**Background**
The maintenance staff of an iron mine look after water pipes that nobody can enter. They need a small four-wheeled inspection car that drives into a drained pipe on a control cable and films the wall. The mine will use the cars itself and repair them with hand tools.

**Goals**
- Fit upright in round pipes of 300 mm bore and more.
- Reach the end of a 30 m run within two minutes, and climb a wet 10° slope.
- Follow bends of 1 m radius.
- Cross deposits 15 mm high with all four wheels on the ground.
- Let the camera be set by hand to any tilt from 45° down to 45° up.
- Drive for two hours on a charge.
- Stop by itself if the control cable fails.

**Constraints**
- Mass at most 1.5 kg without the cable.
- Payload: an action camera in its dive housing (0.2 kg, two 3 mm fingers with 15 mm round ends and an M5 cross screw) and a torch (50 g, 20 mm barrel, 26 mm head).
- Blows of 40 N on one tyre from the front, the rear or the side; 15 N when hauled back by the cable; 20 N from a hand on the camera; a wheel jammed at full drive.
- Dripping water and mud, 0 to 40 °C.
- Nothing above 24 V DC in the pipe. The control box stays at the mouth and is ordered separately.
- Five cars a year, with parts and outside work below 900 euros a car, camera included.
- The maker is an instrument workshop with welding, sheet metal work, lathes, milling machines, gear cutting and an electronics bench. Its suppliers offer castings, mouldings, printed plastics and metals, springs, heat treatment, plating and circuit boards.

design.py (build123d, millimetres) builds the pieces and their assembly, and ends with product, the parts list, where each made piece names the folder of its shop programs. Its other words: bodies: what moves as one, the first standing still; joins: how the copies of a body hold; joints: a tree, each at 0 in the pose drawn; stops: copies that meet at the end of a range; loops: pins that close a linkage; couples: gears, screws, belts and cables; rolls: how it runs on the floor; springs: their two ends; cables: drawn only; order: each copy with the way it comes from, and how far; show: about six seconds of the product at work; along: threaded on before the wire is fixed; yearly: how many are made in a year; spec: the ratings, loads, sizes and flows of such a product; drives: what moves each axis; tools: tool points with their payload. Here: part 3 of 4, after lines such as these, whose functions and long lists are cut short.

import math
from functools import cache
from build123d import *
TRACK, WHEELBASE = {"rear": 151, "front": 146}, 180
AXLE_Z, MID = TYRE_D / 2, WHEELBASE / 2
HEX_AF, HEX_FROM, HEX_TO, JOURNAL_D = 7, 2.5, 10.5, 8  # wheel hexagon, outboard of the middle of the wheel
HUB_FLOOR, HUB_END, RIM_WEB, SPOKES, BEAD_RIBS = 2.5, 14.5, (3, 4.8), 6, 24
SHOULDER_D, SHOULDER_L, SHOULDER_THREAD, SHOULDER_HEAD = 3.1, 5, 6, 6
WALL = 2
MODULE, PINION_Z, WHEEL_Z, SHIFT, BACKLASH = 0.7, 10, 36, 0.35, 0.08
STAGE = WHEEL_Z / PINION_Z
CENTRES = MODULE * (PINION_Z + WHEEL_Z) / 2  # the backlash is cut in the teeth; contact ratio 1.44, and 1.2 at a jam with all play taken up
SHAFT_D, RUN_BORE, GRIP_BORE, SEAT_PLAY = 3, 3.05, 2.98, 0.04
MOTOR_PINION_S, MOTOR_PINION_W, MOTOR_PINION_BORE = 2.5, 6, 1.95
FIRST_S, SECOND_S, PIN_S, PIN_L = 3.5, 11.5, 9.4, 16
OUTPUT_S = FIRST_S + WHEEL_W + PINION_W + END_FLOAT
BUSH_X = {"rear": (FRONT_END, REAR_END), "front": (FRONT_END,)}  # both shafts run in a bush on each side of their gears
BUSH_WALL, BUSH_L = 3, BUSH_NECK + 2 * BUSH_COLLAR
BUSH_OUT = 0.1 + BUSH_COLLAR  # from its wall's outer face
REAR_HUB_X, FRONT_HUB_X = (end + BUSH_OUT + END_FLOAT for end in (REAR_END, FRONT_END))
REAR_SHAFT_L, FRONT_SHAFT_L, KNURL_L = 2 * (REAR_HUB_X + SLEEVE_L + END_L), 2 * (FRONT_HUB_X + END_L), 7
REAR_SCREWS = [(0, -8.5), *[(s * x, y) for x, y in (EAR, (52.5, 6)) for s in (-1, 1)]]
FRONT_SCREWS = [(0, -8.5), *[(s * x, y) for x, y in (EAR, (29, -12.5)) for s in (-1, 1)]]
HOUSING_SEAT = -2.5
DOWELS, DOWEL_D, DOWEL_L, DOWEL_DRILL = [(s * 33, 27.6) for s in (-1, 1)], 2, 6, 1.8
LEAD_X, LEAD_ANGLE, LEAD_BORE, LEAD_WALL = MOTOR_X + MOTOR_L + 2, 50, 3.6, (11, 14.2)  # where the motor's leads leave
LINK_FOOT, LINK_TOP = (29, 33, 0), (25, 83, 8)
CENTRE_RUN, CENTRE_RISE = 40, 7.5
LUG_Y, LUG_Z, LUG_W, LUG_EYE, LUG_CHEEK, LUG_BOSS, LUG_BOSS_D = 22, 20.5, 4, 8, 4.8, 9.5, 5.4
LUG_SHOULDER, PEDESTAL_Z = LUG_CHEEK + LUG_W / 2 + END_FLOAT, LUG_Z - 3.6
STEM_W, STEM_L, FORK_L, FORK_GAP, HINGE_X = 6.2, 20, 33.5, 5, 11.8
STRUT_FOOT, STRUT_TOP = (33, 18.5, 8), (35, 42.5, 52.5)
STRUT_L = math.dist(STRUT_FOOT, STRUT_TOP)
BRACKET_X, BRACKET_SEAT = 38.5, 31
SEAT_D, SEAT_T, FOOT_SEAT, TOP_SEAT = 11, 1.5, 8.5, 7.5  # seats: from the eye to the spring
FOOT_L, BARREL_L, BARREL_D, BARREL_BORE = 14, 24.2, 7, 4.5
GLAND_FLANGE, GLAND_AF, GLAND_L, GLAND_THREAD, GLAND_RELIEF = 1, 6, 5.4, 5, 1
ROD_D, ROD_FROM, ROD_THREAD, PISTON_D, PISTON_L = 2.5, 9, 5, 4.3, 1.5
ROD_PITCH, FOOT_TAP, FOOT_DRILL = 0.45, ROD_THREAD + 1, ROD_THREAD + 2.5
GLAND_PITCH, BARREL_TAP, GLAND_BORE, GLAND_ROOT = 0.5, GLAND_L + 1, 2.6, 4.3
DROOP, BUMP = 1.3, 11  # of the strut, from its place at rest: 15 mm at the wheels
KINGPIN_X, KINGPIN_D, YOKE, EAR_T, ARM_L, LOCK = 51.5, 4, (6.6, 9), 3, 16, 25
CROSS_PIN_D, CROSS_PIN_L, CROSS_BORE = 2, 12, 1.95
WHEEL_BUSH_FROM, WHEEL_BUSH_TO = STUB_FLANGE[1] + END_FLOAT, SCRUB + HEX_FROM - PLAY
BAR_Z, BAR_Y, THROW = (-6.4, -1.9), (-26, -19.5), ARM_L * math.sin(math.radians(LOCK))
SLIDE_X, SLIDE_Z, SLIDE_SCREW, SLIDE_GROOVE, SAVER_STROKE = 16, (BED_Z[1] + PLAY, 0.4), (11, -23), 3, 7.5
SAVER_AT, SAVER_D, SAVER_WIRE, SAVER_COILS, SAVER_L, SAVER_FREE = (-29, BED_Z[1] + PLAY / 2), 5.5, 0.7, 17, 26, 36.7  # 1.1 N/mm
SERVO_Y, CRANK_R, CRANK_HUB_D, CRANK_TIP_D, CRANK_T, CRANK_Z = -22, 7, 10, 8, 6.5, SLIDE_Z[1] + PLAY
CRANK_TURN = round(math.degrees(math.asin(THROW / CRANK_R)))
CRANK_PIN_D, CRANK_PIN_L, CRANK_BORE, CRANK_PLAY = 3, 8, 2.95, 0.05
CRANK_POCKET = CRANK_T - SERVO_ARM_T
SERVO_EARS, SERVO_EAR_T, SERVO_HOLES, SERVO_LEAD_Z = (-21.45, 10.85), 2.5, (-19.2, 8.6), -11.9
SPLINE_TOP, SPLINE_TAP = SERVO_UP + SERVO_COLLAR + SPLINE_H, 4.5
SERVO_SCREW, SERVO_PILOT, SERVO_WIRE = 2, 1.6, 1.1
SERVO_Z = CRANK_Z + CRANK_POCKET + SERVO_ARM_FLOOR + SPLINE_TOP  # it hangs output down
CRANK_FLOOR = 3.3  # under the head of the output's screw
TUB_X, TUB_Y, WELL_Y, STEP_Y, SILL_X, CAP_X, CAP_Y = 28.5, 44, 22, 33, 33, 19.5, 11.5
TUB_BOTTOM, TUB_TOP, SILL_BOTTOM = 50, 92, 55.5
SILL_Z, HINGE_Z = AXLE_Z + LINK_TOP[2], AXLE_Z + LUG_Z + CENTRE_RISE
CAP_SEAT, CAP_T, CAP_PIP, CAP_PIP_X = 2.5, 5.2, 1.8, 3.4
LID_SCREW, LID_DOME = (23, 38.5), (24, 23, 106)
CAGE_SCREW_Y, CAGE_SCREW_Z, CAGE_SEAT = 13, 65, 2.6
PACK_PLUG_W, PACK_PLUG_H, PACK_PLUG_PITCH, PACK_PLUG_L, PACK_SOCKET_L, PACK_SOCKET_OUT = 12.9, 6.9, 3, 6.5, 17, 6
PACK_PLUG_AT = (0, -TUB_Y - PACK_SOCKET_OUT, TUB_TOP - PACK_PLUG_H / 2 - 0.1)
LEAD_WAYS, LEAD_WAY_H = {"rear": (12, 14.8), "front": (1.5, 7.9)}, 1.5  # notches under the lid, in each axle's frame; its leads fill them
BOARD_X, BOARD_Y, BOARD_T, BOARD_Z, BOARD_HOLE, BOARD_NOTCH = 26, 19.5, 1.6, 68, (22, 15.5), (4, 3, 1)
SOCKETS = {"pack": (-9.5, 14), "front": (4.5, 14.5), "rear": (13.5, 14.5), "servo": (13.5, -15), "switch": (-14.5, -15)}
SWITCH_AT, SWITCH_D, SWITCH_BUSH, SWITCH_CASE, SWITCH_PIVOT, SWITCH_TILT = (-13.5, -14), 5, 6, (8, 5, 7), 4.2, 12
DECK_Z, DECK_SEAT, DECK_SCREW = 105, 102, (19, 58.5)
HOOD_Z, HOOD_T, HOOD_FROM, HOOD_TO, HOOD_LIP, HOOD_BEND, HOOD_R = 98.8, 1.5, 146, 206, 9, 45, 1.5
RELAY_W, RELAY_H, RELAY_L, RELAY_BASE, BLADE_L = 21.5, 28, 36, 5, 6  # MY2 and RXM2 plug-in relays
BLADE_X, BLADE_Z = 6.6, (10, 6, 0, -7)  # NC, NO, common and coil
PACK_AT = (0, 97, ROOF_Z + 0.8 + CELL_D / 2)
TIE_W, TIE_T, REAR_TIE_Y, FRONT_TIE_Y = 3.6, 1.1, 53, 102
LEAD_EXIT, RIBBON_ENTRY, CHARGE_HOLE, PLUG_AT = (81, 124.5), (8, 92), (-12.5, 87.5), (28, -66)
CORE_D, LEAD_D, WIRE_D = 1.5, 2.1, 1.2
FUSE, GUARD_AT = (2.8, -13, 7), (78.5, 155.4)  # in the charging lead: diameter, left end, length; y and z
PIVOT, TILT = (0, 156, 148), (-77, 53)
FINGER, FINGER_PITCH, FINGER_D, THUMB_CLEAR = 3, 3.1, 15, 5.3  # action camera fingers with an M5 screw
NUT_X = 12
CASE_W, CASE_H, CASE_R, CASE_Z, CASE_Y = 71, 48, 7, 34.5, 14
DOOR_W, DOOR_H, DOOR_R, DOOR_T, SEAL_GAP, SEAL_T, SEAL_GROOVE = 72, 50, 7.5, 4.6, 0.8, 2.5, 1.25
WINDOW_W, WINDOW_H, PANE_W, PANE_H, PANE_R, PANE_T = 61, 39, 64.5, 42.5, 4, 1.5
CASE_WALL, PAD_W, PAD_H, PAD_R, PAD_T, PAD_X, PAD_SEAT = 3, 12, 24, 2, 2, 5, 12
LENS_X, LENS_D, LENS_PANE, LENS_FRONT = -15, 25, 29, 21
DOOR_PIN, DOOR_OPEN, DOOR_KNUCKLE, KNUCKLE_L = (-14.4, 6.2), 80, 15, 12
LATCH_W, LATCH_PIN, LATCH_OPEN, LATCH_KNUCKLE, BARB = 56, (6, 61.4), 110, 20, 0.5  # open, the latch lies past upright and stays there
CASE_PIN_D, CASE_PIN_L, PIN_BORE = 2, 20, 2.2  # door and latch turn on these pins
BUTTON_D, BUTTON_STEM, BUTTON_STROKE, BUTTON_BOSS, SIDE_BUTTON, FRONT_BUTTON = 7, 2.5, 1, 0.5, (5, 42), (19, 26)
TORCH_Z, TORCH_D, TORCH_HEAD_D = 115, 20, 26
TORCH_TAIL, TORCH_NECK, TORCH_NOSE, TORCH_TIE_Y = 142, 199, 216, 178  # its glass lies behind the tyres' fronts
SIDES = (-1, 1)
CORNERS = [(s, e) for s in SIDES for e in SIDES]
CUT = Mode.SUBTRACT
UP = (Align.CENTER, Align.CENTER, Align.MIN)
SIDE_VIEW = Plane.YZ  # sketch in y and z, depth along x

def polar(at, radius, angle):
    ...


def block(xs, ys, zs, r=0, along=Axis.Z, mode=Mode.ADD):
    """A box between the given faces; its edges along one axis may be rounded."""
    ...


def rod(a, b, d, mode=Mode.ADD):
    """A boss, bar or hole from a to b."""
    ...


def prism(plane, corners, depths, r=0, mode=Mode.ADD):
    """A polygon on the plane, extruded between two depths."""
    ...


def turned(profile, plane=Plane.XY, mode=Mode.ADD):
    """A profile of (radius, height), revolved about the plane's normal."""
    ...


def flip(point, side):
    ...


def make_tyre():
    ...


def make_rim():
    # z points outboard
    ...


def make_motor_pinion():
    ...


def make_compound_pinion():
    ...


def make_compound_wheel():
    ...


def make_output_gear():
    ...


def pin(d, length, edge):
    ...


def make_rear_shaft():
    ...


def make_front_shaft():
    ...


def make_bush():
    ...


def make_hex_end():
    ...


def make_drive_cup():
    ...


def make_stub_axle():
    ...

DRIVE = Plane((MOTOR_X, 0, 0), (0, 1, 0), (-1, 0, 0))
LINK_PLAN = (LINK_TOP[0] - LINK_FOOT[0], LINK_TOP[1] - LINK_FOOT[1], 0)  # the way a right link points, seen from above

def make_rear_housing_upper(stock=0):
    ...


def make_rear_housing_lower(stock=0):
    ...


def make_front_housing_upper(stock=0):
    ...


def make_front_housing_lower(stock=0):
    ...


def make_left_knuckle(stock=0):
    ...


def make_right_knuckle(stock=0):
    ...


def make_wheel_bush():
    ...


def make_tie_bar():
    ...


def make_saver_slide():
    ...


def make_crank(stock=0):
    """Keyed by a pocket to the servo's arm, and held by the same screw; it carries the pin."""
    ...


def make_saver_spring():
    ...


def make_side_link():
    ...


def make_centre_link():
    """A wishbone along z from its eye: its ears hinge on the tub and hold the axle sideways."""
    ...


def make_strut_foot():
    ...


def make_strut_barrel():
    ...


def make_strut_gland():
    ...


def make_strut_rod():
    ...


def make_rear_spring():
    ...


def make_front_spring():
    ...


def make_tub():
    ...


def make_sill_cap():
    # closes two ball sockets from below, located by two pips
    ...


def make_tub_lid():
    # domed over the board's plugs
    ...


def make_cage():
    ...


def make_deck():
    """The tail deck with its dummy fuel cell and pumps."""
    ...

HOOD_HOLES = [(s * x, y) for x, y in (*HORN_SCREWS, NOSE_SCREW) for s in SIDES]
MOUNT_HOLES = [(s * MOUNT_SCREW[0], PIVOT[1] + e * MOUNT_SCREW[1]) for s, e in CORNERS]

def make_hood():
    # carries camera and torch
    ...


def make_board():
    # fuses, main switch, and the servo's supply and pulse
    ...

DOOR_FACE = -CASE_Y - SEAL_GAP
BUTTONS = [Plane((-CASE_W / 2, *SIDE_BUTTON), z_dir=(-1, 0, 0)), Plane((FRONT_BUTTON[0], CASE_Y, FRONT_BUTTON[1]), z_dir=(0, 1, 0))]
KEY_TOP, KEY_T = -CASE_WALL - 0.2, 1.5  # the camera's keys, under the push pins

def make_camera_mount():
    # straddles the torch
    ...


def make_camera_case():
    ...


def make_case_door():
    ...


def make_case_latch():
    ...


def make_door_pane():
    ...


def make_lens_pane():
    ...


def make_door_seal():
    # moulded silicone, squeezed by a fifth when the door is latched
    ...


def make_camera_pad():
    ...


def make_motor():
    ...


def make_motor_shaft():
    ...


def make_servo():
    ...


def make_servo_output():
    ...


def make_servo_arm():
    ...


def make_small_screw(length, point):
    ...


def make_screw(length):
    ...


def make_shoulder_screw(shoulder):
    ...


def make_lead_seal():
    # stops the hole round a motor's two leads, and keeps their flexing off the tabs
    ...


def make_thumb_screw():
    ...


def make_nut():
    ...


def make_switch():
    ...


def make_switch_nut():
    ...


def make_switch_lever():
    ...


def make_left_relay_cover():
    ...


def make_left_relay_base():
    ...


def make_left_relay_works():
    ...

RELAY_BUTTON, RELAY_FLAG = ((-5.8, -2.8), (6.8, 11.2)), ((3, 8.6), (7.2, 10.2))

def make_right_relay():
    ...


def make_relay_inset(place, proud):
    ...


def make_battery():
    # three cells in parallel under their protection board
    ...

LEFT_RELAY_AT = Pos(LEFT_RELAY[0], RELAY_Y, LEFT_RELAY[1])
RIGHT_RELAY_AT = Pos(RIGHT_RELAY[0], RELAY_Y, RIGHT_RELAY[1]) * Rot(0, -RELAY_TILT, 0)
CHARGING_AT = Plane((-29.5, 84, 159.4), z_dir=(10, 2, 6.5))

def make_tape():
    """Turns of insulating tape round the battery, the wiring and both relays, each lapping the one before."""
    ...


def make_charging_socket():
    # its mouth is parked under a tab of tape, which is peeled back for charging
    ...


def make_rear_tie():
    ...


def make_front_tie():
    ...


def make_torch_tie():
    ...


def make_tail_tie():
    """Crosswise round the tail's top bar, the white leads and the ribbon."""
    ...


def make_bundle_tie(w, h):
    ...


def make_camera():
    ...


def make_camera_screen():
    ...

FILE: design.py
def make_case_button():
    # a steel push pin that bears on the camera's key; its return spring and O-ring lie in the boss and are not drawn
    head, stem, clip = BUTTON_BOSS + BUTTON_STROKE, BUTTON_STEM / 2, 1 - CASE_WALL
    with BuildPart() as button:
        turned([(0, KEY_TOP), (2.2, KEY_TOP), (2.2, clip), (stem, clip), (stem, head), (BUTTON_D / 2, head), (BUTTON_D / 2, head + 0.8),
                (BUTTON_D / 2 - 0.8, head + 1.4), (0, head + 1.4)])
    return button.part


def make_camera_key():
    with BuildPart() as key:
        rod((0, 0, KEY_TOP - KEY_T), (0, 0, KEY_TOP), BUTTON_D)
    return key.part


def make_torch():
    # along z from its neck
    r, head, tail, nose = TORCH_D / 2, TORCH_HEAD_D / 2, TORCH_TAIL - TORCH_NECK, TORCH_NOSE - TORCH_NECK
    with BuildPart() as torch:
        turned([(0, tail), (4, tail), (4.5, tail + 2), (r - 1, tail + 2), (r, tail + 3), (r, tail + 12), (r - 0.5, tail + 12.5), (r, tail + 13), (r, 0),
                (r + 1, 0), (head, 7), (head, nose - 9), (head - 0.6, nose - 8.5), (head, nose - 8), (head, nose - 0.8), (head - 0.8, nose),
                (head - 2.6, nose), (head - 2.6, nose - 1), (head - 2, nose - 1), (head - 2, nose - 2.5), (head - 2.6, nose - 2.5), (3, nose - 13),
                (0, nose - 13)])
    return torch.part


def make_torch_glass():
    with BuildPart() as glass:
        Cylinder(TORCH_HEAD_D / 2 - 2, 1.5, align=UP)
    return glass.part


def make_tether_plug():
    # a sealed four-pole plug that latches to the 30 m extension
    with BuildPart() as plug:
        block((-6.3, 6.3), (-16, 0), (0, 5), 0.8, Axis.Y)
        block((-5.3, 5.3), (-16, -9), (1, 4), mode=CUT)
        prism(SIDE_VIEW, [(-14, 5), (-10, 6.2), (-10, 5)], (-1.5, 1.5))
    return plug.part


def make_pack_socket():
    # along y from its mouth, latch down; two pairs of ears straddle the tub's wall
    xs, h = (-PACK_PLUG_W / 2, PACK_PLUG_W / 2), PACK_PLUG_H / 2
    with BuildPart() as socket:
        block(xs, (0, PACK_SOCKET_L), (-h, h), 0.4, Axis.Y)
        for y in (PACK_SOCKET_OUT - 1.3, PACK_SOCKET_OUT + WALL + 0.1):
            block((xs[0] - 2.5, xs[1] + 2.5), (y, y + 1.2), (1 - h, h - 0.5))
        block((xs[0] + 0.6, xs[1] - 0.6), (0, 7), (0.6 - h, h - 0.6), mode=CUT)
        prism(SIDE_VIEW, [(0.5, -h), (2.5, -h - 0.8), (3, -h - 0.8), (3, -h)], (-1.2, 1.2))  # catch
    return socket.part


def make_pack_plug():
    xs, h = (-PACK_PLUG_W / 2, PACK_PLUG_W / 2), PACK_PLUG_H / 2
    with BuildPart() as plug:
        block(xs, (-PACK_PLUG_L, 0), (-h, h), 0.4, Axis.Y)
        block((xs[0] + 0.65, xs[1] - 0.65), (0, 6.8), (0.65 - h, h - 0.65))
        prism(SIDE_VIEW, [(-PACK_PLUG_L, -h), (-PACK_PLUG_L, -h - 1.9), (4.5, -h - 1.9), (4.5, -h - 1), (3.5, -h - 0.3), (3.05, -h - 0.3), (3.05, -h - 0.9),
                          (1.5 - PACK_PLUG_L, -h - 0.9), (1.5 - PACK_PLUG_L, -h)], (-1.7, 1.7))  # latch
    return plug.part


# ---- Places
AXLES = {"rear": Pos(0, 0, AXLE_Z), "front": Pos(0, WHEELBASE, AXLE_Z) * Rot(0, 0, 180)}
REAR, FRONT = AXLES.values()
TUB, CAMERA = Pos(0, MID, 0), Pos(PIVOT)
HANDS = {"rear": {-1: "left", 1: "right"}, "front": {-1: "right", 1: "left"}}
QUARTERS = [(end, s) for end in AXLES for s in SIDES]
X, Y, Z = (1, 0, 0), (0, 1, 0), (0, 0, 1)
LEFT, BACK, DOWN = (-1, 0, 0), (0, -1, 0), (0, 0, -1)


def point(frame, p):
    return [round(v, 3) for v in (frame * Pos(*p)).position]


def heading(frame, way):
    return [round(v, 4) for v in ((frame * Pos(*way)).position - frame.position).normalized()]


def aim(at, way, x_dir=None):
    """A place whose z points along way."""
    way = Vector(way).normalized()
    across = Vector(x_dir or (X if abs(way.X) < 0.9 else Y))
    return Location(Plane(at, across - way * across.dot(way), way))


def pinion_at(train, at, wheel, s):
    """Turned so that a gap faces its wheel."""
    return train * Pos(*at, s) * Rot(0, 0, math.degrees(math.atan2(wheel[1] - at[1], wheel[0] - at[0])) + 180 / PINION_Z)


def wheel_at(train, at, pinion, s):
    """Turned so that a tooth faces its pinion."""
    return train * Pos(*at, s) * Rot(0, 0, math.degrees(math.atan2(pinion[1] - at[1], pinion[0] - at[0])))


SHAFT_AT, LAY_AT = (0, 0), (CENTRES, 0)
TRAINS = {end: frame * Location(DRIVE) for end, frame in AXLES.items()}
MOTORS = [train * Pos(*LAY_AT) for train in TRAINS.values()]
# compound gears: train, its axis, the axis of the gears that it meshes with, its place along the axis
COMPOUNDS = [(train, *row) for train in TRAINS.values() for row in ((SHAFT_AT, LAY_AT, FIRST_S), (LAY_AT, SHAFT_AT, SECOND_S))]
BUSHES = [(end, s, x) for end, s in QUARTERS for x in BUSH_X[end]]
SERVO, CRANK = FRONT * Pos(0, SERVO_Y, SERVO_Z) * Rot(180, 0, 0), FRONT * Pos(0, SERVO_Y, CRANK_Z)


def outward(end, s, x, x_dir=Z):
    return AXLES[end] * aim((s * x, 0, 0), (s, 0, 0), x_dir)


def strut_at(end, s, z=0.0, way=1):
    foot, top = Vector(flip(STRUT_FOOT, s)), Vector(flip(STRUT_TOP, s))
    along = (top - foot).normalized()
    return AXLES[end] * aim(foot + along * z, along * way)

LINK_WAY, CENTRE_WAY = (*LINK_PLAN[:2], LINK_TOP[2]), (0, CENTRE_RUN, CENTRE_RISE)
HINGE_AT, HOOD_AT = (0, LUG_Y + CENTRE_RUN, LUG_Z + CENTRE_RISE), Pos(0, 0, HOOD_Z)
SWITCH = TUB * Pos(*SWITCH_AT, TUB_BOTTOM + WALL) * Rot(180, 0, 0)
SHORT_SCREWS = {
    "rear housing": [REAR * aim((x, y, HOUSING_SEAT), DOWN) for x, y in REAR_SCREWS],
    "front housing": [FRONT * aim((x, y, HOUSING_SEAT), DOWN) for x, y in FRONT_SCREWS],
    "board": [TUB * Pos(s * BOARD_HOLE[0], e * BOARD_HOLE[1], BOARD_Z + BOARD_T) for s, e in CORNERS],
    "sill caps": [TUB * aim((s * LINK_TOP[0], 0, SILL_Z - CAP_SEAT), DOWN) for s in SIDES],
    "lid": [TUB * Pos(s * LID_SCREW[0], e * LID_SCREW[1], TUB_TOP + WALL) for s, e in CORNERS],
    "deck": [Pos(s * DECK_SCREW[0], DECK_SCREW[1], DECK_SEAT + 1.8) for s in SIDES],
    **{f"cage {s}": [TUB * aim((s * (SILL_X + CAGE_SEAT), e * CAGE_SCREW_Y, CAGE_SCREW_Z), (s, 0, 0)) for e in SIDES] for s in SIDES},
    "mount": [aim((x, y, HOOD_Z), DOWN) for x, y in MOUNT_HOLES],
    "hood": [Pos(x, y, HOOD_Z + HOOD_T) for x, y in HOOD_HOLES],
    **{f"wheel {end} {s}": [outward(end, s, TRACK[end] / 2 + HEX_TO + HUB_FLOOR)] for end, s in QUARTERS},
}
LUG_SCREWS = {f"lug {end}": [frame * aim((-LUG_CHEEK, LUG_Y, LUG_Z), LEFT)] for end, frame in AXLES.items()}
SHOULDER_SCREWS = {
    **{f"top {end} {s}": [AXLES[end] * aim((s * (STRUT_TOP[0] + SHOULDER_L / 2), *STRUT_TOP[1:]), (s, 0, 0))] for end, s in QUARTERS},
    **{f"foot {end} {s}": [AXLES[end] * aim((s * (BRACKET_SEAT + SHOULDER_L), *STRUT_FOOT[1:]), (s, 0, 0))] for end, s in QUARTERS},
    "tie bar": [FRONT * Pos(s * KINGPIN_X, -ARM_L, SHOULDER_L - YOKE[0]) for s in SIDES],
    "saver": [FRONT * aim((*flip(SLIDE_SCREW, s), SLIDE_Z[0] - SHOULDER_L), DOWN) for s in SIDES],
    **{f"hinge {end} {s}": [AXLES[end] * aim((s * (HINGE_X + SHOULDER_L), *HINGE_AT[1:]), (s, 0, 0))] for end, s in QUARTERS},
}
SCREWS = {"Short screw": SHORT_SCREWS, "Lug screw": LUG_SCREWS, "Shoulder screw": SHOULDER_SCREWS}
LEAD_WAY = (0, *polar((0, 0), 1, LEAD_ANGLE))
LEAD_SEALS = [frame * aim((LEAD_X, *polar((CENTRES, 0), LEAD_WALL[0], LEAD_ANGLE)), LEAD_WAY) for frame in AXLES.values()]


def screws(*groups):
    """The names of the copies in these groups."""
    return [f"{name}-{k + 1}" for name, table in SCREWS.items() for k, group in enumerate(g for g, places in table.items() for _ in places) if group in groups]


def every(table):
    return [place for places in table.values() for place in places]


def copies(piece, places):
    return [place * piece for place in places]


CASE_PINS = [CAMERA * aim((s * x, *at), (-s, 0, 0)) for x, at in ((DOOR_KNUCKLE + KNUCKLE_L, DOOR_PIN), (LATCH_W / 2 - 0.5, LATCH_PIN)) for s in SIDES]


def facing(x, y, z):
    """A place on the camera case that looks forward."""
    return CAMERA * aim((x, y, z), Y)


if __name__ == "__main__":
    assembly = Compound(children=[
        TUB * make_tub(),  # Tub-1
        TUB * make_tub_lid(),  # Tub lid-1
        *copies(make_sill_cap(), [TUB * Rot(0, 0, turn) * Pos(LINK_TOP[0], 0, SILL_Z) for turn in (0, 180)]),  # Sill cap
        TUB * Pos(0, 0, BOARD_Z) * make_board(),  # Board-1
        TUB * Pos(PACK_PLUG_AT) * make_pack_socket(),  # Pack socket-1
        TUB * Pos(PACK_PLUG_AT) * make_pack_plug(),  # Pack plug-1
        SWITCH * make_switch(),  # Switch-1
        SWITCH * Pos(0, 0, WALL) * make_switch_nut(),  # Switch nut-1
        SWITCH * Pos(0, 0, SWITCH_PIVOT) * Rot(0, SWITCH_TILT, 0) * make_switch_lever(),  # Switch lever-1
        make_cage(),  # Cage-1
        make_deck(),  # Deck-1
        HOOD_AT * make_hood(),  # Hood-1
        REAR * make_rear_housing_upper(),  # Rear housing upper-1
        REAR * make_rear_housing_lower(),  # Rear housing lower-1
        FRONT * make_front_housing_upper(),  # Front housing upper-1
        FRONT * make_front_housing_lower(),  # Front housing lower-1
        *copies(pin(DOWEL_D, DOWEL_L, 0.2), [frame * Pos(*at, -DOWEL_L / 2) for frame in AXLES.values() for at in DOWELS]),  # Dowel
        *copies(make_motor(), MOTORS),  # Motor
        *copies(make_motor_shaft(), MOTORS),  # Motor shaft
        *copies(make_lead_seal(), LEAD_SEALS),  # Lead seal
        *copies(make_motor_pinion(), [pinion_at(train, LAY_AT, SHAFT_AT, MOTOR_PINION_S) for train in TRAINS.values()]),  # Motor pinion
        *copies(make_compound_wheel(), [wheel_at(*row) for row in COMPOUNDS]),  # Compound wheel
        *copies(make_compound_pinion(), [pinion_at(*row) for row in COMPOUNDS]),  # Compound pinion
        *copies(make_output_gear(), [wheel_at(TRAINS[end], SHAFT_AT, LAY_AT, OUTPUT_S) for end in AXLES]),  # Output gear
        *copies(pin(SHAFT_D, PIN_L, 0.3), [train * Pos(*LAY_AT, PIN_S) for train in TRAINS.values()]),  # Gear pin
        REAR * aim((-REAR_SHAFT_L / 2, 0, 0), X) * make_rear_shaft(),  # Rear shaft-1
        FRONT * aim((-FRONT_SHAFT_L / 2, 0, 0), X) * make_front_shaft(),  # Front shaft-1
        *copies(make_bush(), [outward(end, s, x + BUSH_OUT - BUSH_L) for end, s, x in BUSHES]),  # Bush
        *copies(make_hex_end(), [outward("rear", s, REAR_HUB_X) for s in SIDES]),  # Hex end
        *copies(make_drive_cup(), [outward("front", s, KINGPIN_X, Y) for s in SIDES]),  # Drive cup
        *copies(make_stub_axle(), [outward("front", s, KINGPIN_X) for s in SIDES]),  # Stub axle
        *copies(pin(CROSS_PIN_D, CROSS_PIN_L, 0.2), [FRONT * aim((s * KINGPIN_X, -CROSS_PIN_L / 2, 0), Y) for s in SIDES]),  # Cross pin
        FRONT * Pos(KINGPIN_X, 0, 0) * make_left_knuckle(),  # Left knuckle-1
        FRONT * Pos(-KINGPIN_X, 0, 0) * make_right_knuckle(),  # Right knuckle-1
        *copies(make_wheel_bush(), [outward("front", s, KINGPIN_X) for s in SIDES]),  # Wheel bush
        FRONT * make_tie_bar(),  # Tie bar-1
        FRONT * make_saver_slide(),  # Saver slide-1
        FRONT * aim((-SAVER_L / 2, *SAVER_AT), X) * make_saver_spring(),  # Saver spring-1
        SERVO * make_servo(),  # Servo-1
        SERVO * make_servo_output(),  # Servo output-1
        CRANK * Pos(0, 0, CRANK_POCKET) * make_servo_arm(),  # Servo arm-1
        CRANK * make_crank(),  # Crank-1
        CRANK * Pos(0, -CRANK_R, CRANK_POCKET - CRANK_PIN_L) * pin(CRANK_PIN_D, CRANK_PIN_L, 0.3),  # Crank pin-1
        CRANK * aim((0, 0, CRANK_POCKET - CRANK_FLOOR), DOWN) * make_small_screw(8, 0.4),  # Crank screw-1
        *copies(make_small_screw(8, 1.4), [FRONT * Pos(x, SERVO_Y, SERVO_Z) for x in SERVO_HOLES]),  # Servo screw
        *copies(make_rim(), [outward(end, s, TRACK[end] / 2) for end, s in QUARTERS]),  # Rim
        *copies(make_tyre(), [outward(end, s, TRACK[end] / 2) for end, s in QUARTERS]),  # Tyre
        *copies(make_side_link(), [AXLES[end] * aim(flip(LINK_FOOT, s), flip(LINK_WAY, s)) for end, s in QUARTERS]),  # Side link
        *copies(make_centre_link(), [frame * aim((0, LUG_Y, LUG_Z), CENTRE_WAY) for frame in AXLES.values()]),  # Centre link
        *copies(make_strut_foot(), [strut_at(end, s) for end, s in QUARTERS]),  # Strut foot
        *copies(make_strut_rod(), [strut_at(end, s, ROD_FROM) for end, s in QUARTERS]),  # Strut rod
        *copies(make_strut_gland(), [strut_at(end, s, STRUT_L - BARREL_L) for end, s in QUARTERS]),  # Strut gland
        *copies(make_strut_barrel(), [strut_at(end, s, STRUT_L, -1) for end, s in QUARTERS]),  # Strut barrel
        *copies(make_rear_spring(), [strut_at("rear", s, FOOT_SEAT) for s in SIDES]),  # Rear spring
        *copies(make_front_spring(), [strut_at("front", s, FOOT_SEAT) for s in SIDES]),  # Front spring
        Pos(PACK_AT) * make_battery(),  # Battery-1
        make_tape(),  # Tape-1
        LEFT_RELAY_AT * make_left_relay_cover(),  # Left relay cover-1
        LEFT_RELAY_AT * make_left_relay_works(),  # Left relay works-1
        LEFT_RELAY_AT * make_left_relay_base(),  # Left relay base-1
        RIGHT_RELAY_AT * make_right_relay(),  # Right relay-1
        RIGHT_RELAY_AT * make_relay_inset(RELAY_BUTTON, 0.9),  # Right relay button-1
        RIGHT_RELAY_AT * make_relay_inset(RELAY_FLAG, 0),  # Right relay flag-1
        Location(CHARGING_AT) * make_charging_socket(),  # Charging connector-1
        aim((FUSE[1], *GUARD_AT), X) * pin(FUSE[0], FUSE[2], 0.2),  # Charging fuse-1
        Pos(0, REAR_TIE_Y, 0) * make_rear_tie(),  # Rear pack tie-1
        Pos(0, FRONT_TIE_Y, 0) * make_front_tie(),  # Front pack tie-1
        Pos(0, TORCH_TIE_Y, TORCH_Z) * make_torch_tie(),  # Torch tie-1
        Pos(-17.3, 10.5, 0) * Rot(0, 0, 45) * make_tail_tie(),  # Tail tie-1
        Pos(-13.4, 3.6, 112) * Rot(50, 0, 0) * make_bundle_tie(9.6, 4.4),  # Ribbon tie-1
        Pos(-29.8, 28, 118.6) * Rot(0, 0, 35) * Rot(16, 25, 0) * make_bundle_tie(5.2, 5.2),  # Lead tie-1
        Pos(*PLUG_AT) * make_tether_plug(),  # Tether plug-1
        CAMERA * make_camera_mount(),  # Camera mount-1
        CAMERA * make_camera_case(),  # Camera case-1
        CAMERA * make_case_door(),  # Case door-1
        CAMERA * make_case_latch(),  # Case latch-1
        facing(0, DOOR_FACE - SEAL_GROOVE - PANE_T, CASE_Z) * make_door_pane(),  # Door pane-1
        facing(LENS_X, LENS_FRONT - PANE_T, CASE_Z + 4) * make_lens_pane(),  # Lens pane-1
        facing(0, DOOR_FACE - SEAL_GROOVE, CASE_Z) * make_door_seal(),  # Door seal-1
        facing(PAD_X, PAD_SEAT - PAD_T, CASE_Z) * make_camera_pad(),  # Camera pad-1
        *copies(pin(CASE_PIN_D, CASE_PIN_L, 0.2), CASE_PINS),  # Case pin
        *copies(make_case_button(), [CAMERA * Location(plane) for plane in BUTTONS]),  # Case button
        *copies(make_camera_key(), [CAMERA * Location(plane) for plane in BUTTONS]),  # Camera key
        CAMERA * make_camera(),  # Camera-1
        CAMERA * make_camera_screen(),  # Camera screen-1
        CAMERA * aim((2 * FINGER_PITCH + FINGER / 2, 0, 0), X) * make_thumb_screw(),  # Thumb screw-1
        CAMERA * aim((0.1 - NUT_X, 0, 0), X) * make_nut(),  # Nut-1
        aim((0, TORCH_NECK, TORCH_Z), Y) * make_torch(),  # Torch-1
        aim((0, TORCH_NOSE - 2.5, TORCH_Z), Y) * make_torch_glass(),  # Torch glass-1
        *copies(make_screw(8), every(SHORT_SCREWS)),  # Short screw
        *copies(make_shoulder_screw(LUG_SHOULDER), every(LUG_SCREWS)),  # Lug screw
        *copies(make_shoulder_screw(SHOULDER_L), every(SHOULDER_SCREWS)),  # Shoulder screw
    ])


# ---- Pieces
def made(name, material, finish, **more):
    return {name: {"folder": name.lower().replace(" ", "_"), "material": material, "finish": finish, **more}}


def bought(name, what, material, finish, grams, **more):
    return {name: {"bought": what, "material": material, "finish": finish, "grams": grams, **more}}


def thread(male, d, pitch, z0, z1):
    return {"threads": [{"male": male, "d": d, "pitch": pitch, "from": [0, 0, z0], "to": [0, 0, z1]}]}


def shouldered(name, shoulder, grams):
    return bought(name, f"shouldered tapping screw 2.6 x {SHOULDER_THREAD}, shoulder {SHOULDER_D} x {shoulder:g}", "steel", "zinc steel", grams,
                  **thread(True, 2.6, -1.17, -shoulder, -shoulder - SHOULDER_THREAD))


BLACK, WHITE, ACETAL, ALUMINIUM, STAINLESS = "#1b1c1f plastic", "#eeeee8 plastic", "acetal (POM)", "aluminium 6061-T6", "stainless steel"
SINTERED = ["Tub", "Tub lid", "Sill cap", "Cage", "Rear housing upper", "Rear housing lower", "Front housing upper", "Front housing lower",
            "Left knuckle", "Right knuckle", "Tie bar", "Saver slide", "Crank", "Rim", "Side link", "Centre link", "Camera mount"]
MOTOR = "small brushed DC motor 130 with a knurled shaft and a thermal protector, 3.7 V, 10000 rpm, stalled 7.5 mN m at 2.4 A"
LEFT_RELAY_NAME, RIGHT_RELAY_NAME = (f"plug-in relay {model}, DPDT 5 A, coil 12 V DC 75 mA" for model in ("MY2NJ", "RXM2"))
SERVO_NAME = "hobby servo, micro size, splash-proof, metal gears, 5 V, stalled 0.18 N m at 0.7 A, 600 degrees a second"
ACTION_CAMERA = "4K wide-angle action camera with its own cell and radio link, in its dive housing with sprung push pins"
TORCH = "LED torch 3 W with its own cell and tail switch"
TOGGLE = "sealed sub-miniature toggle switch M5, on-off, 3 A 30 V, IP67, with potted terminals"
# Tapping screws lock themselves in the plastic. The strut's two machine threads take a drop of thread lock, which no join names
PIECES = [
    *[made(name, "PA12", BLACK) for name in SINTERED],
    made("Deck", "PA12", "#77797d plastic"), made("Hood", "aluminium 5052-H32", "black paint"),
    made("Board", "FR4", "green"), *[made(name, ACETAL, WHITE) for name in ("Compound wheel", "Output gear", "Bush", "Wheel bush", "Hex end", "Drive cup")],
    made("Motor pinion", "PA6", WHITE), made("Stub axle", "PA6", WHITE), made("Compound pinion", "brass C360", "brass"),
    made("Rear shaft", "alloy steel 42CrMo4", "nickel"), made("Front shaft", "stainless steel 303", STAINLESS),
    made("Strut foot", ACETAL, BLACK, **thread(False, ROD_D, ROD_PITCH, FOOT_L, FOOT_L - FOOT_TAP)),
    made("Strut barrel", ALUMINIUM, "black anodised", **thread(False, GLAND_THREAD, GLAND_PITCH, BARREL_L, BARREL_L - BARREL_TAP)),
    made("Strut gland", ALUMINIUM, "black anodised", **thread(True, GLAND_THREAD, GLAND_PITCH, GLAND_L, GLAND_RELIEF)),
    made("Strut rod", "stainless steel 304", STAINLESS, **thread(True, ROD_D, ROD_PITCH, 0, ROD_THREAD)),
    made("Rear spring", "spring steel", "brass"), made("Front spring", "spring steel", "brass"), made("Saver spring", "stainless steel 304", STAINLESS),
    bought("Tyre", "hollow tyre of a 1:18 model rock crawler, 76 x 32, for a rim of 40", "rubber NR", "#3a3c40 rubber", 30),
    {"Short screw": {"bought": "TAPPING 2.6x8"}, "Servo screw": {"bought": "TAPPING 2x8"}, "Nut": {"bought": "ISO4032 M5"}},
    {name: {"bought": what, "material": "stainless steel 303", "finish": STAINLESS}
     for name, what in (("Gear pin", "ISO2338 3x16"), ("Dowel", "ISO2338 2x6"), ("Crank screw", "ISO7045 M2x8"))},
    # their grooves swell these pins by 0.15 where they sit; they are drawn plain
    bought("Cross pin", "grooved pin ISO 8742 2 x 12, A1", "stainless steel 303", STAINLESS, 0.3),
    bought("Crank pin", "grooved pin ISO 8745 3 x 8, A1", "stainless steel 303", STAINLESS, 0.45),
    shouldered("Shoulder screw", SHOULDER_L, 0.8), shouldered("Lug screw", LUG_SHOULDER, 0.9),
    bought("Thumb screw", "knurled thumb screw M5 x 20, with collar, head 20 x 11.5", "stainless steel 303", "blackened steel", 16.7,
           **thread(True, 5, 0.8, 0, -20)),
    bought("Motor", MOTOR, "steel", "zinc steel", 16.6), bought("Motor shaft", MOTOR, "steel", "steel", 0.8),
    bought("Servo", SERVO_NAME, "pa6", BLACK, 12.7),
    bought("Servo output", SERVO_NAME, "brass", "brass", 0.7, **thread(False, SERVO_SCREW, 0.4, SPLINE_TOP, SPLINE_TOP - SPLINE_TAP)),
    bought("Servo arm", "single arm of the micro servo, with its moulded spline of 21 teeth", "pa66", BLACK, 0.2),
    bought("Lead seal", "polyurethane sealant, black", "TPU", "black rubber", 0.03),
    bought("Switch", TOGGLE, "brass", "blackened steel", 1.6, **thread(True, SWITCH_D, 0.5, 0.5, SWITCH_BUSH)),
    bought("Switch lever", TOGGLE, "brass", "blackened steel", 0.3),
    bought("Switch nut", "panel nut M5 x 0.5", "brass", "blackened steel", 0.3, **thread(False, SWITCH_D, 0.5, 0, 1.6)),
    bought("Battery", "lithium-ion pack 1S3P 18650, 3.7 V 7800 mAh, with an 8 A protection board whose thermistor stops charging outside 0 to 45 C",
           "steel", "#3b7fc4 plastic", 145),
    bought("Tape", "PVC insulating tape 18 mm, blue", "PVC", "#1c86cf plastic", 14, flexible=True),
    bought("Left relay cover", LEFT_RELAY_NAME, "PC", "#7d887c clear", 4), bought("Left relay works", LEFT_RELAY_NAME, "copper", "#8f8a5c paint", 25),
    bought("Left relay base", LEFT_RELAY_NAME, "PBT-GF30", BLACK, 6), bought("Right relay", RIGHT_RELAY_NAME, "PC", "#f4f2e8 plastic", 36),
    bought("Right relay button", RIGHT_RELAY_NAME, "PC", "#2f9c86 plastic", 0.1), bought("Right relay flag", RIGHT_RELAY_NAME, "PC", "#6f6a66 plastic", 0.1),
    bought("Charging connector", "in-line DC socket 3.5 x 1.35, red, 2 A, for an external 4.2 V 1 A lithium charger", "PVC", "#e0304a plastic", 0.8),
    bought("Charging fuse", "axial fuse 1.5 A fast, 2.8 x 7", "pa66", "green plastic", 0.2),
    bought("Pack socket", "Micro-Fit 3.0 panel plug housing with male contacts, 8 poles, 7 A", "pa66", BLACK, 1.8),
    bought("Pack plug", "Micro-Fit 3.0 latching receptacle, 8 poles, 7 A, with greased contacts", "pa66", BLACK, 1.4),
    *[bought(name, f"cable tie 3.6 x {length}, nylon, 180 N", "pa66", BLACK, grams, flexible=True)
      for name, length, grams in (("Rear pack tie", 300, 1.3), ("Front pack tie", 300, 1.2), ("Torch tie", 140, 0.5), ("Tail tie", 140, 0.3))],
    *[bought(name, "cable tie 2.5 x 100, nylon, 80 N", "pa66", "white plastic", 0.2, flexible=True) for name in ("Ribbon tie", "Lead tie")],
    bought("Tether plug", "sealed latching wire-to-wire plug, 4 poles, 3 A", "pa66", BLACK, 1.5),
    *[bought(name, ACTION_CAMERA, *row) for name, *row in (
        ("Camera", "PC", "#26282c plastic", 135), ("Camera screen", "glass", "#2c3050 paint", 7), ("Camera key", "PC", BLACK, 0.1),
        ("Camera case", "PC", BLACK, 36), ("Case door", "PC", "#4d535e plastic", 6), ("Case latch", "PC", BLACK, 6), ("Door pane", "PC", "clear", 5),
        ("Lens pane", "glass", "clear", 3), ("Door seal", "silicone", "dark grey rubber", 1.3), ("Camera pad", "foam", "dark grey rubber", 0.1),
        ("Case pin", "stainless steel 303", STAINLESS, 0.5), ("Case button", "stainless steel 303", STAINLESS, 0.8))],
    bought("Torch", TORCH, "aluminium", "black paint", 49), bought("Torch glass", TORCH, "glass", "clear", 1),
]

# ---- Bodies and joints
STALL, RUNNING, MOTOR_RPM, MESH = 0.0075, 0.003, 10000, 0.95  # N m, N m, without load, efficiency of a stage
SERVO_STALL, SERVO_SPEED = 0.18, 600  # at the kingpins 2.3 times this torque straight ahead, and more toward the lock; the tyres skid at 0.11
bodies = {"frame": []}
joints, loops, couples, springs, stops, joins = [], [], [], [], [], []


def names(piece, *numbers):
    return [f"{piece}-{n}" for n in numbers]


def joint(name, kind, on, moves, members, frame, at, axis, **more):
    bodies[moves] = members
    joints.append({"name": name, "type": kind, "on": on, "moves": moves, "at": point(frame, at), "axis": heading(frame, axis), **more})


def gear(name, on, members, train, at, drive, between):
    joint(name, "hinge", on, name, members, train, (*at, 8), DOWN if train is TRAINS["front"] else Z)
    couples.append({"follows": name, "drive": drive, "ratio": -STAGE, "between": between})


def compound(n):
    return [f"Compound wheel-{n}", f"Compound pinion-{n}"]


def rotor(n):
    return [f"Motor shaft-{n}", f"Motor pinion-{n}"]


def wheel(k, end, s):
    return [f"Rim-{k}", f"Tyre-{k}", *screws(f"wheel {end} {s}")]


def bushes(end, s):
    return [f"Bush-{k}" for k, row in enumerate(BUSHES, 1) if row[:2] == (end, s)]


def dowels(n):
    return names("Dowel", 2 * n - 1, 2 * n)


def spring_copy(end, s):
    return f"{end.title()} spring-{SIDES.index(s) + 1}"


def swing(droop, bump):
    return {"rear": [-droop, bump], "front": [-bump, droop]}


CENTRE_SWING, LUG_SWING, LINK_SWING, STRUT_SWING = [-2.4, 18.8], swing(18.6, 2.5), swing(1.9, 15.1), swing(1.2, 9.6)  # the struts' stops end these ranges
ROLL, SWAY, LUG_YAW, STRUT_SWAY, STRUT_TWIST = [-12, 12], [-5.5, 5.5], [-1, 1], [-3.8, 3.8], [-10, 10]
for n, (end, frame) in enumerate(AXLES.items(), 1):
    axle, train = f"{end} axle", TRAINS[end]
    fixed = [f"{end.title()} housing upper-1", f"{end.title()} housing lower-1", f"Motor-{n}", f"Gear pin-{n}", f"Lead seal-{n}", *dowels(n),
             *bushes(end, -1), *bushes(end, 1), *screws(f"{end} housing", f"lug {end}", *[f"foot {end} {s}" for s in SIDES])]
    turning = [f"{end.title()} shaft-1", f"Output gear-{n}"]
    if end == "rear":
        turning += [*names("Hex end", 1, 2), *wheel(1, end, -1), *wheel(2, end, 1)]
    else:
        fixed += ["Servo-1", *names("Servo screw", 1, 2)]
        turning += names("Drive cup", 1, 2)
    joint(f"{end} suspension", "hinge", "frame", f"{end} centre link", [f"Centre link-{n}"], frame, HINGE_AT, LEFT, range=CENTRE_SWING, lifted=True)
    joint(f"{end} lug", "ball", f"{end} centre link", axle, fixed, frame, (0, LUG_Y, LUG_Z), CENTRE_WAY,
          range={"tilt": LUG_YAW, "lean": LUG_SWING[end], "turn": ROLL}, lifted=True)
    joint(f"{end} drive", "hinge", axle, f"{end} shaft", turning, train, (0, 0, 0), Z if end == "rear" else DOWN)
    gear(f"{end} second gear", axle, compound(2 * n), train, LAY_AT, f"{end} drive", [f"Compound pinion-{2 * n}", f"Output gear-{n}"])
    gear(f"{end} first gear", axle, compound(2 * n - 1), train, SHAFT_AT, f"{end} second gear", [f"Compound pinion-{2 * n - 1}", f"Compound wheel-{2 * n}"])
    gear(f"{end} rotor", axle, rotor(n), train, LAY_AT, f"{end} first gear", [f"Motor pinion-{n}", f"Compound wheel-{2 * n - 1}"])
    joins += [[f"Output gear-{n}", f"{end.title()} shaft-1", "press"], [f"Lead seal-{n}", f"{end.title()} housing upper-1", "glue"],
              *[[f"{'Hex end' if end == 'rear' else 'Drive cup'}-{k}", f"{end.title()} shaft-1", "press"] for k in (1, 2)]]
for k, (end, s) in enumerate(QUARTERS, 1):
    frame, corner, strut = AXLES[end], f"{end} {HANDS[end][s]}", strut_at(end, s)
    joint(f"{corner} link", "ball", "frame", f"{corner} link", [f"Side link-{k}"], frame, flip(LINK_TOP, s), flip(LINK_WAY, s),
          range={"tilt": SWAY, "lean": LINK_SWING[end], "turn": ROLL}, lifted=True)
    joint(f"{corner} strut eye", "ball", "frame", f"{corner} barrel", [f"Strut barrel-{k}", f"Strut gland-{k}"], strut, (0, 0, STRUT_L), Z,
          range={"tilt": STRUT_SWAY, "lean": STRUT_SWING[end], "turn": STRUT_TWIST}, lifted=True)
    joint(f"{corner} strut", "slide", f"{corner} barrel", f"{corner} rod", [f"Strut rod-{k}", f"Strut foot-{k}"], strut, (0, 0, STRUT_L - BARREL_L), Z,
          range=[-DROOP, BUMP], lifted=True)
    loops += [{"between": [f"{corner} link", f"{end} axle"], "type": "ball", "at": point(frame, flip(LINK_FOOT, s)), "axis": X},
              {"between": [f"{corner} rod", f"{end} axle"], "type": "ball", "at": point(strut, (0, 0, 0)), "axis": X}]
    springs.append({"copy": spring_copy(end, s), "from": [f"{corner} rod", point(strut, (0, 0, FOOT_SEAT))],
                    "to": [f"{corner} barrel", point(strut, (0, 0, STRUT_L - TOP_SEAT))]})
    stops += [{"joint": f"{corner} strut", "at": -DROOP, "between": [f"Strut rod-{k}", f"Strut gland-{k}"]},
              {"joint": f"{corner} strut", "at": BUMP, "between": [f"Strut rod-{k}", f"Strut barrel-{k}"]}]
    joins.append([f"Tyre-{k}", f"Rim-{k}", "press"])
for k, s in enumerate(SIDES, 1):
    hand, kingpin = HANDS["front"][s], FRONT * Pos(s * KINGPIN_X, 0, 0)
    joint("steering" if s > 0 else "right kingpin", "hinge", "front axle", f"{hand} knuckle",
          [f"{hand.title()} knuckle-1", f"Wheel bush-{k}", screws("tie bar")[k - 1]], kingpin, (0, 0, 0), Z, range=[-LOCK, LOCK])
    joint(f"front {hand} wheel", "hinge", f"{hand} knuckle", f"front {hand} wheel", [f"Stub axle-{k}", f"Cross pin-{k}", *wheel(k + 2, "front", s)], kingpin,
          (s * (WHEEL_BUSH_FROM + WHEEL_BUSH_TO) / 2, 0, 0), X)
    couples.append({"follows": "front drive", "drive": f"front {hand} wheel", "ratio": 1, "between": [f"Drive cup-{k}", f"Cross pin-{k}"]})
    joins += [[f"Cross pin-{k}", f"Stub axle-{k}", "press"], [f"Wheel bush-{k}", f"{hand.title()} knuckle-1", "press"]]
    stops += [{"joint": "steering", "at": s * LOCK, "between": ["Tie bar-1", "Front housing lower-1"]},
              {"joint": "saver", "at": s * SAVER_STROKE, "between": [screws("saver")[k - 1], "Tie bar-1"]}]
joint("tie bar", "hinge", "left knuckle", "tie bar", ["Tie bar-1"], FRONT, (KINGPIN_X, -ARM_L, sum(BAR_Z) / 2), Z)
joint("saver", "slide", "tie bar", "saver", ["Saver slide-1", *screws("saver")], FRONT, (0, SLIDE_SCREW[1], SLIDE_Z[0]), X,
      range=[-SAVER_STROKE, SAVER_STROKE])
springs.append({"copy": "Saver spring-1", "from": ["tie bar", point(FRONT, (-SAVER_L / 2, *SAVER_AT))],
                "to": ["saver", point(FRONT, (SAVER_L / 2, *SAVER_AT))], "window": True})
joint("crank", "hinge", "front axle", "crank", ["Servo output-1", "Servo arm-1", "Crank-1", "Crank pin-1", "Crank screw-1"], CRANK, (0, 0, CRANK_T), Z,
      range=[-CRANK_TURN, CRANK_TURN])
joins.append(["Crank pin-1", "Crank-1", "press"])
loops += [{"between": ["tie bar", "right knuckle"], "at": point(FRONT, (-KINGPIN_X, -ARM_L, sum(BAR_Z) / 2)), "axis": Z},
          {"between": ["saver", "crank"], "type": "slot", "at": point(FRONT, (0, SERVO_Y - CRANK_R, SLIDE_Z[1] - SLIDE_GROOVE / 2)), "axis": Z, "along": Y}]
cased = ["Camera case-1", "Camera-1", "Camera screen-1", "Camera pad-1", "Lens pane-1", *names("Case pin", 1, 2, 3, 4)]

joint("camera tilt", "hinge", "frame", "camera", cased, CAMERA, (0, 0, 0), X, range=list(TILT), holds_by=["Camera mount-1", "Camera case-1"])
joint("latch", "hinge", "camera", "latch", ["Case latch-1"], CAMERA, (0, *LATCH_PIN), LEFT, range=[0, LATCH_OPEN], holds_by=["Case latch-1", "Case door-1"])
joint("door", "hinge", "camera", "door", ["Case door-1", "Door pane-1", "Door seal-1"], CAMERA, (0, *DOOR_PIN), X, range=[0, DOOR_OPEN],
      after={"latch": LATCH_OPEN, "camera tilt": -45}, holds_by=["Case latch-1", "Case door-1"])
for k, (name, plane) in enumerate(zip(("side button", "front button"), BUTTONS), 1):
    joint(name, "slide", "camera", name, [f"Case button-{k}", f"Camera key-{k}"], CAMERA * Location(plane), (0, 0, 0), DOWN, range=[0, BUTTON_STROKE])
    stops += [{"joint": name, "at": at, "between": [f"Case button-{k}", "Camera case-1"]} for at in (0, BUTTON_STROKE)]
joint("switch", "hinge", "frame", "switch lever", ["Switch lever-1"], SWITCH, (0, 0, SWITCH_PIVOT), Y, range=[-2 * SWITCH_TILT, 0],
      holds_by=["Switch-1", "Switch lever-1"])
taped = ["Battery-1", "Left relay cover-1", "Right relay-1", "Charging connector-1", "Charging fuse-1"]
joins += [*[[*compound(n), "press"] for n in range(1, 5)], *[[*rotor(n), "press"] for n in (1, 2)], ["Pack plug-1", "Pack socket-1", "snap"],
          *[[name, "Camera case-1", "glue"] for name in ("Lens pane-1", "Camera pad-1", *names("Case pin", 1, 2, 3, 4))],
          ["Door pane-1", "Case door-1", "glue"], *[[name, "Tape-1", "glue"] for name in taped],  # by the tape's own adhesive
          *[[tie, held, "tie"] for tie in ("Rear pack tie-1", "Front pack tie-1") for held in ("Tape-1", "Cage-1")], ["Tail tie-1", "Cage-1", "tie"],
          ["Torch tie-1", "Torch-1", "tie"], ["Torch tie-1", "Camera mount-1", "tie"]]

# ---- Electrics
# 12 V DC, 0.1 A, from the converter and hand box outside the pipe, through the ribbon (0.3 mm2): black is the return, green pulls in the left relay
#   (forward), red the right relay (reverse), and blue, at plus or minus 12 V, lights one of the board's two optocouplers (steer left, steer right).
#   The hand box holds the coils' diodes, a regulated 1 W inverter for the minus 12 V, and 3.3 kilohms in blue, so that a short to green or red can't
#   work a relay, nor a broken black hold one; 470 ohms on the board guard the optocouplers in a short.
#   It also has a 0.6 s on-delay behind its centre-off switch, so that the car brakes
#   and settles before it reverses, downhill too. Two thin black leads (0.14 mm2, 3 mA) take blue and black on to the board.
# 3.7 V DC, 5.9 A with both motors and the servo stalled, from the pack through two black leads (0.75 mm2) to the board's 6.3 A fuse and main MOSFET,
#   which the toggle under the tub switches. Two white leads (0.75 mm2) take it to both relays' NO (plus) and NC (minus) contacts; their commons come
#   back by two more to the drive motors in parallel. With no 12 V both relays drop and short the motors: that is the stop. Each motor has leads of
#   0.22 mm2 for its 2.4 A at stall, and a PTC on the board that holds 1.75 A and guards them at 3.5 A; its own thermal protector ends a long stall.
#   These eight leads end in the pack plug, under the tail: pulling it parts the cells from the car, and frees the cage with the pack on it.
# 5 V DC, 0.7 A at stall, from the board's step-up converter to the steering servo. A timer gives it a pulse of 1.5 ms, straight ahead, which the
#   optocouplers make 0.7 or 2.3 ms, full lock. The servo holds each of these places by its own feedback; a blocked wheel only compresses its saver.
# 4.2 V DC, 1 A, from an external lithium charger through the red socket and a 1.5 A fuse to the pack's protected terminals: the charger reads the cells
#   themselves, and fills them to 4.2 V. Camera and torch run on their own cells.
def cable(d, finish, *stretches):
    """Each stretch: a body, the frame of its points, and the points, which may end in a direction."""
    through = [[body, point(frame, p[:3]), *([heading(frame, p[3])] if p[3:] else [])] for body, frame, points in stretches for p in points]
    return {"d": d, "finish": finish, "through": through}


def strand(path, across, lift=0.0):
    """The points of one wire of a ribbon or bundle whose middle runs along path (x, y, z, twist)."""
    points = []
    for k, row in enumerate(path):
        way = (Vector(path[min(k + 1, len(path) - 1)][:3]) - Vector(path[max(k - 1, 0)][:3])).normalized()
        side = (Vector(X) - way * way.X).normalized().rotate(Axis((0, 0, 0), way), row[3])
        points.append(tuple(Vector(row[:3]) + side * across + way.cross(side) * lift))
    return points


def blade(relay, side, row):
    return tuple(point(relay, (side * BLADE_X, RELAY_L + BLADE_L - 1, BLADE_Z[row])))


def socket(name, dx=0.0):
    return (SOCKETS[name][0] + dx, MID + SOCKETS[name][1], BOARD_Z + BOARD_T, DOWN)


def above(name, dx, dy, z):
    return (SOCKETS[name][0] + dx, MID + SOCKETS[name][1] + dy, z)


CAR = Pos()
NC, NO, COMMON, COIL = range(4)
RIBBON = [(8, 84.5, 152, 0), (8.3, 85.5, 160, 0), (8.6, 82.5, 166, 0), (8.6, 76, 166, 0), (8.4, 69, 162, 0), (8.2, 61, 158.9, 0),
          (7.8, REAR_TIE_Y, 156.7, 0), (6.5, 44.5, 153.8, 0), (4, 38, 149, 0), (0, 34.6, 141, 0), (-7, 31, 130.6, 0), (-13, 22.5, 121, 0),
          (-14.3, 15, 116.6, 0), (-13.8, 9, 115.2, 0), (-12.4, 3.6, 112, 0), (-10, 1.2, 103.5, 0), (-7.5, -0.5, 96, 10), (-3.8, -4, 83, 45),
          (-3.3, -8, 75, 100), (-4.2, -16, 64, 165), (-4.3, -25, 48, 185), (-1.5, -29, 33, 225), (2.5, -30.5, 25, 275), (7, -32.5, 18.5, 330),
          (16.6, -38, 7, 360), (24.5, -48, 2.8, 360), (PLUG_AT[0], PLUG_AT[1] + 8, 2.5, 360), (PLUG_AT[0], PLUG_AT[1], 2.5, 360)]
JOINT = (16, 84.5, 125)  # blue is soldered to the command lead here
# both coils have their plus on the left
CORES = {"black": [blade(LEFT_RELAY_AT, 1, COIL), (-10, 84, 131), (3.5, 83.5, 142)],
         "#1fa37f": [blade(LEFT_RELAY_AT, -1, COIL), (-25, 85.5, 132), (-6, 85.5, 134), (6, 85, 143)],
         "#e5364a": [blade(RIGHT_RELAY_AT, -1, COIL), (17, 84, 133), (10, 85, 142)], "#2c4f9e": [JOINT, (15, 85.5, 134), (11.5, 84.5, 144)]}
BUNDLE = [(-43, 50, 126.5, 0), (-39.2, 40, 123.5, 0), (-29.8, 28, 118.6, 0), (-22.5, 16, 114.8, 0), (-19.4, 9, 114.2, 0), (-17.8, 4.6, 110.6, 0)]
NOTCH_Y, NOTCH_Z = MID - TUB_Y, TUB_TOP - LEAD_WAY_H / 2


def pole(column, row, y):
    """A pole of the pack's plug and socket: columns count from the left, row is -1 below and 1 above."""
    return (PACK_PLUG_PITCH * (column - 1.5), MID + PACK_PLUG_AT[1] + y, PACK_PLUG_AT[2] + row * PACK_PLUG_PITCH / 2, Y)


# the white leads (feed minus, feed plus, both returns): pole, place in the bundle, way inside the tape, loop outside it, way under the tail
LEADS = [((1, 1), (-1, 1), [blade(LEFT_RELAY_AT, 1, NC), (-23, 82.5, 142), (-25.2, 82.5, 135), (-28, 82.5, 127.5)],
          [(-46, 78, 126), (-48.5, 68, 127), (-46, 58, 128)], [(-17, 3, 102), (-15.5, 6, 94.5), (-11, 15, 90.5)]),
         ((1, -1), (-1, -1), [blade(LEFT_RELAY_AT, 1, NO), (-13.5, 83.5, 141), (-13, 80.5, 134), (-15.5, 81.5, 125), (-24, 82, 123)],
          [(-45, 77, 121), (-49.5, 67, 115.5), (-47.5, 58, 119.5)], [(-14.5, 4, 101), (-9.5, 6.5, 87), (-6, 17, 83.5)]),
         ((2, -1), (1, 1), [blade(LEFT_RELAY_AT, 1, COMMON), (-23, 80, 133), (-27, 80, 126.5)],
          [(-43.5, 75, 126), (-44, 63, 128.5)], [(-13, 3.5, 102.5), (-11.5, 6, 95), (-6, 14, 89)]),
         ((3, -1), (1, -1), [blade(RIGHT_RELAY_AT, -1, COMMON), (10, 80, 131), (0, 79.5, 123.5), (-24, 79.5, 122.3)],
          [(-43, 75, 123), (-43.5, 63, 124)], [(-11, 3.6, 103.5), (-4, 4, 96.5), (7, 8, 93.3), (20, 13, 92.5), (22.5, 21, 92.5), (14, 22, 92), (6.5, 23.5, 89)])]
cables = [cable(CORE_D, f"{colour} plastic", ("frame", CAR, start + strand(RIBBON, (k - 1.5) * CORE_D))) for k, (colour, start) in enumerate(CORES.items())]
poles = []  # size, colour and pole of each of the pack's leads
for at, (a, b), inside, loop, under in LEADS:
    hole, bundled = (-38, LEAD_EXIT[0] - a * 1.2, LEAD_EXIT[1] + b * 1.2), strand(BUNDLE, a * LEAD_D / 2, b * LEAD_D / 2)
    cables.append(cable(LEAD_D, "white plastic", ("frame", CAR, [*inside, hole, *loop, *bundled, *under, *[pole(*at, -PACK_PLUG_L - y) for y in (4, 0)]])))
    poles.append((LEAD_D, "white", at))
# the black leads (cells' plus and minus, both commands) run back under the cage's left bar: size, pole, place in their bundle, way from the pack
BLACK_BUNDLE = [(-43.5, 76, 104, 0), (-42.6, 62, 96, 0), (-40, 42, 97.6, 0), (-35.5, 28, 94.6, 0), (-25, 20, 93.6, 0)]
BLACK_LEADS = [(LEAD_D, (0, -1), (-1.1, -0.7), [(-23, 89, 157), (-24, 84.5, 153.5), (-26, 85, 143), (-32, 84.5, 133.5), (-38, 80.6, 128.4), (-44, 86, 124)]),
               (LEAD_D, (0, 1), (1.1, -0.7), [(-27, 89, 157), (-28, 85, 153.5), (-29.5, 85.5, 144), (-34, 85.8, 134), (-38, 83.6, 128.4), (-45, 84, 133),
                                              (-46, 90, 141), (-44.5, 96, 133), (-43, 93, 120)]),
               (WIRE_D, (2, 1), (-0.65, 1), [JOINT, (8, 84.5, 122.5), (-24, 84.6, 122.5), (-38, 84.8, 123.2), (-42, 87, 119)]),
               (WIRE_D, (3, 1), (0.65, 1), [blade(RIGHT_RELAY_AT, 1, COIL), (28, 85, 125), (8, 85.8, 123.5), (-24, 85.8, 123.5), (-38, 85, 124.8),
                                            (-42.5, 88.5, 120)])]
for d, at, place, inside in BLACK_LEADS:
    x, _, z, _ = pole(*at, 0)
    last = [(x - 8, 20 + d, z + 2), *[pole(*at, -PACK_PLUG_L - y) for y in (3, 0)]]
    cables.append(cable(d, "black plastic", ("frame", CAR, [*inside, *strand(BLACK_BUNDLE, *place), *last])))
    poles.append((d, "black", at))
for d, colour, (column, row) in poles:  # from the socket to the board
    start = pole(column, row, PACK_SOCKET_L)
    x, y, z = SOCKETS["pack"][0] + start[0], MID + SOCKETS["pack"][1] + row * PACK_PLUG_PITCH / 2, start[2]
    cables.append(cable(d, f"{colour} plastic", ("frame", CAR, [start, (start[0] - 1, 70, z - 1), (x + 2, 86, z + 4), (x, y - 6, z + 6), (x, y, 84, DOWN),
                                                                (x, y, BOARD_Z + BOARD_T, DOWN)])))
JUMPERS = [*[(LEAD_D, colour, [blade(LEFT_RELAY_AT, 1, row), (0, 81, blade(LEFT_RELAY_AT, 1, row)[2]), blade(RIGHT_RELAY_AT, -1, row)])
             for colour, row in (("black", NC), ("red", NO))],
           (WIRE_D, "black", [blade(LEFT_RELAY_AT, 1, COIL), (0, 83, 128), (22, 84.5, 128), blade(RIGHT_RELAY_AT, 1, COIL)])]
CHARGING_BACK = (*point(Location(CHARGING_AT), (0, 0, 11)), tuple(CHARGING_AT.z_dir))
plus, minus = ([CHARGING_BACK, (-14.5, 86.4 + k * WIRE_D, 167.5), (CHARGE_HOLE[0], CHARGE_HOLE[1] + (k - 0.5) * WIRE_D, 162, DOWN)] for k in (0, 1))
CHARGING = [[*plus, (-9, 85.5, 156), (-2.5, 82, 155.4), (FUSE[1] + FUSE[2], *GUARD_AT, LEFT)],
            [(FUSE[1], *GUARD_AT, LEFT), (-21.5, 81, 155.8), (-22.5, 89, 156.8)], [*minus, (-16, 87.7, 157), (-26.5, 89, 156.8)]]
JUMPERS += [(WIRE_D, "black", path) for path in CHARGING]
cables += [cable(d, f"{colour} plastic", ("frame", CAR, path)) for d, colour, path in JUMPERS]


def notch(x):
    """In under the tub's lid, in an axle's frame."""
    z = NOTCH_Z - AXLE_Z
    return [(x, NOTCH_Y - 1, z, Y), (x, NOTCH_Y + 4, z, Y), (x, 60, z - 2)]
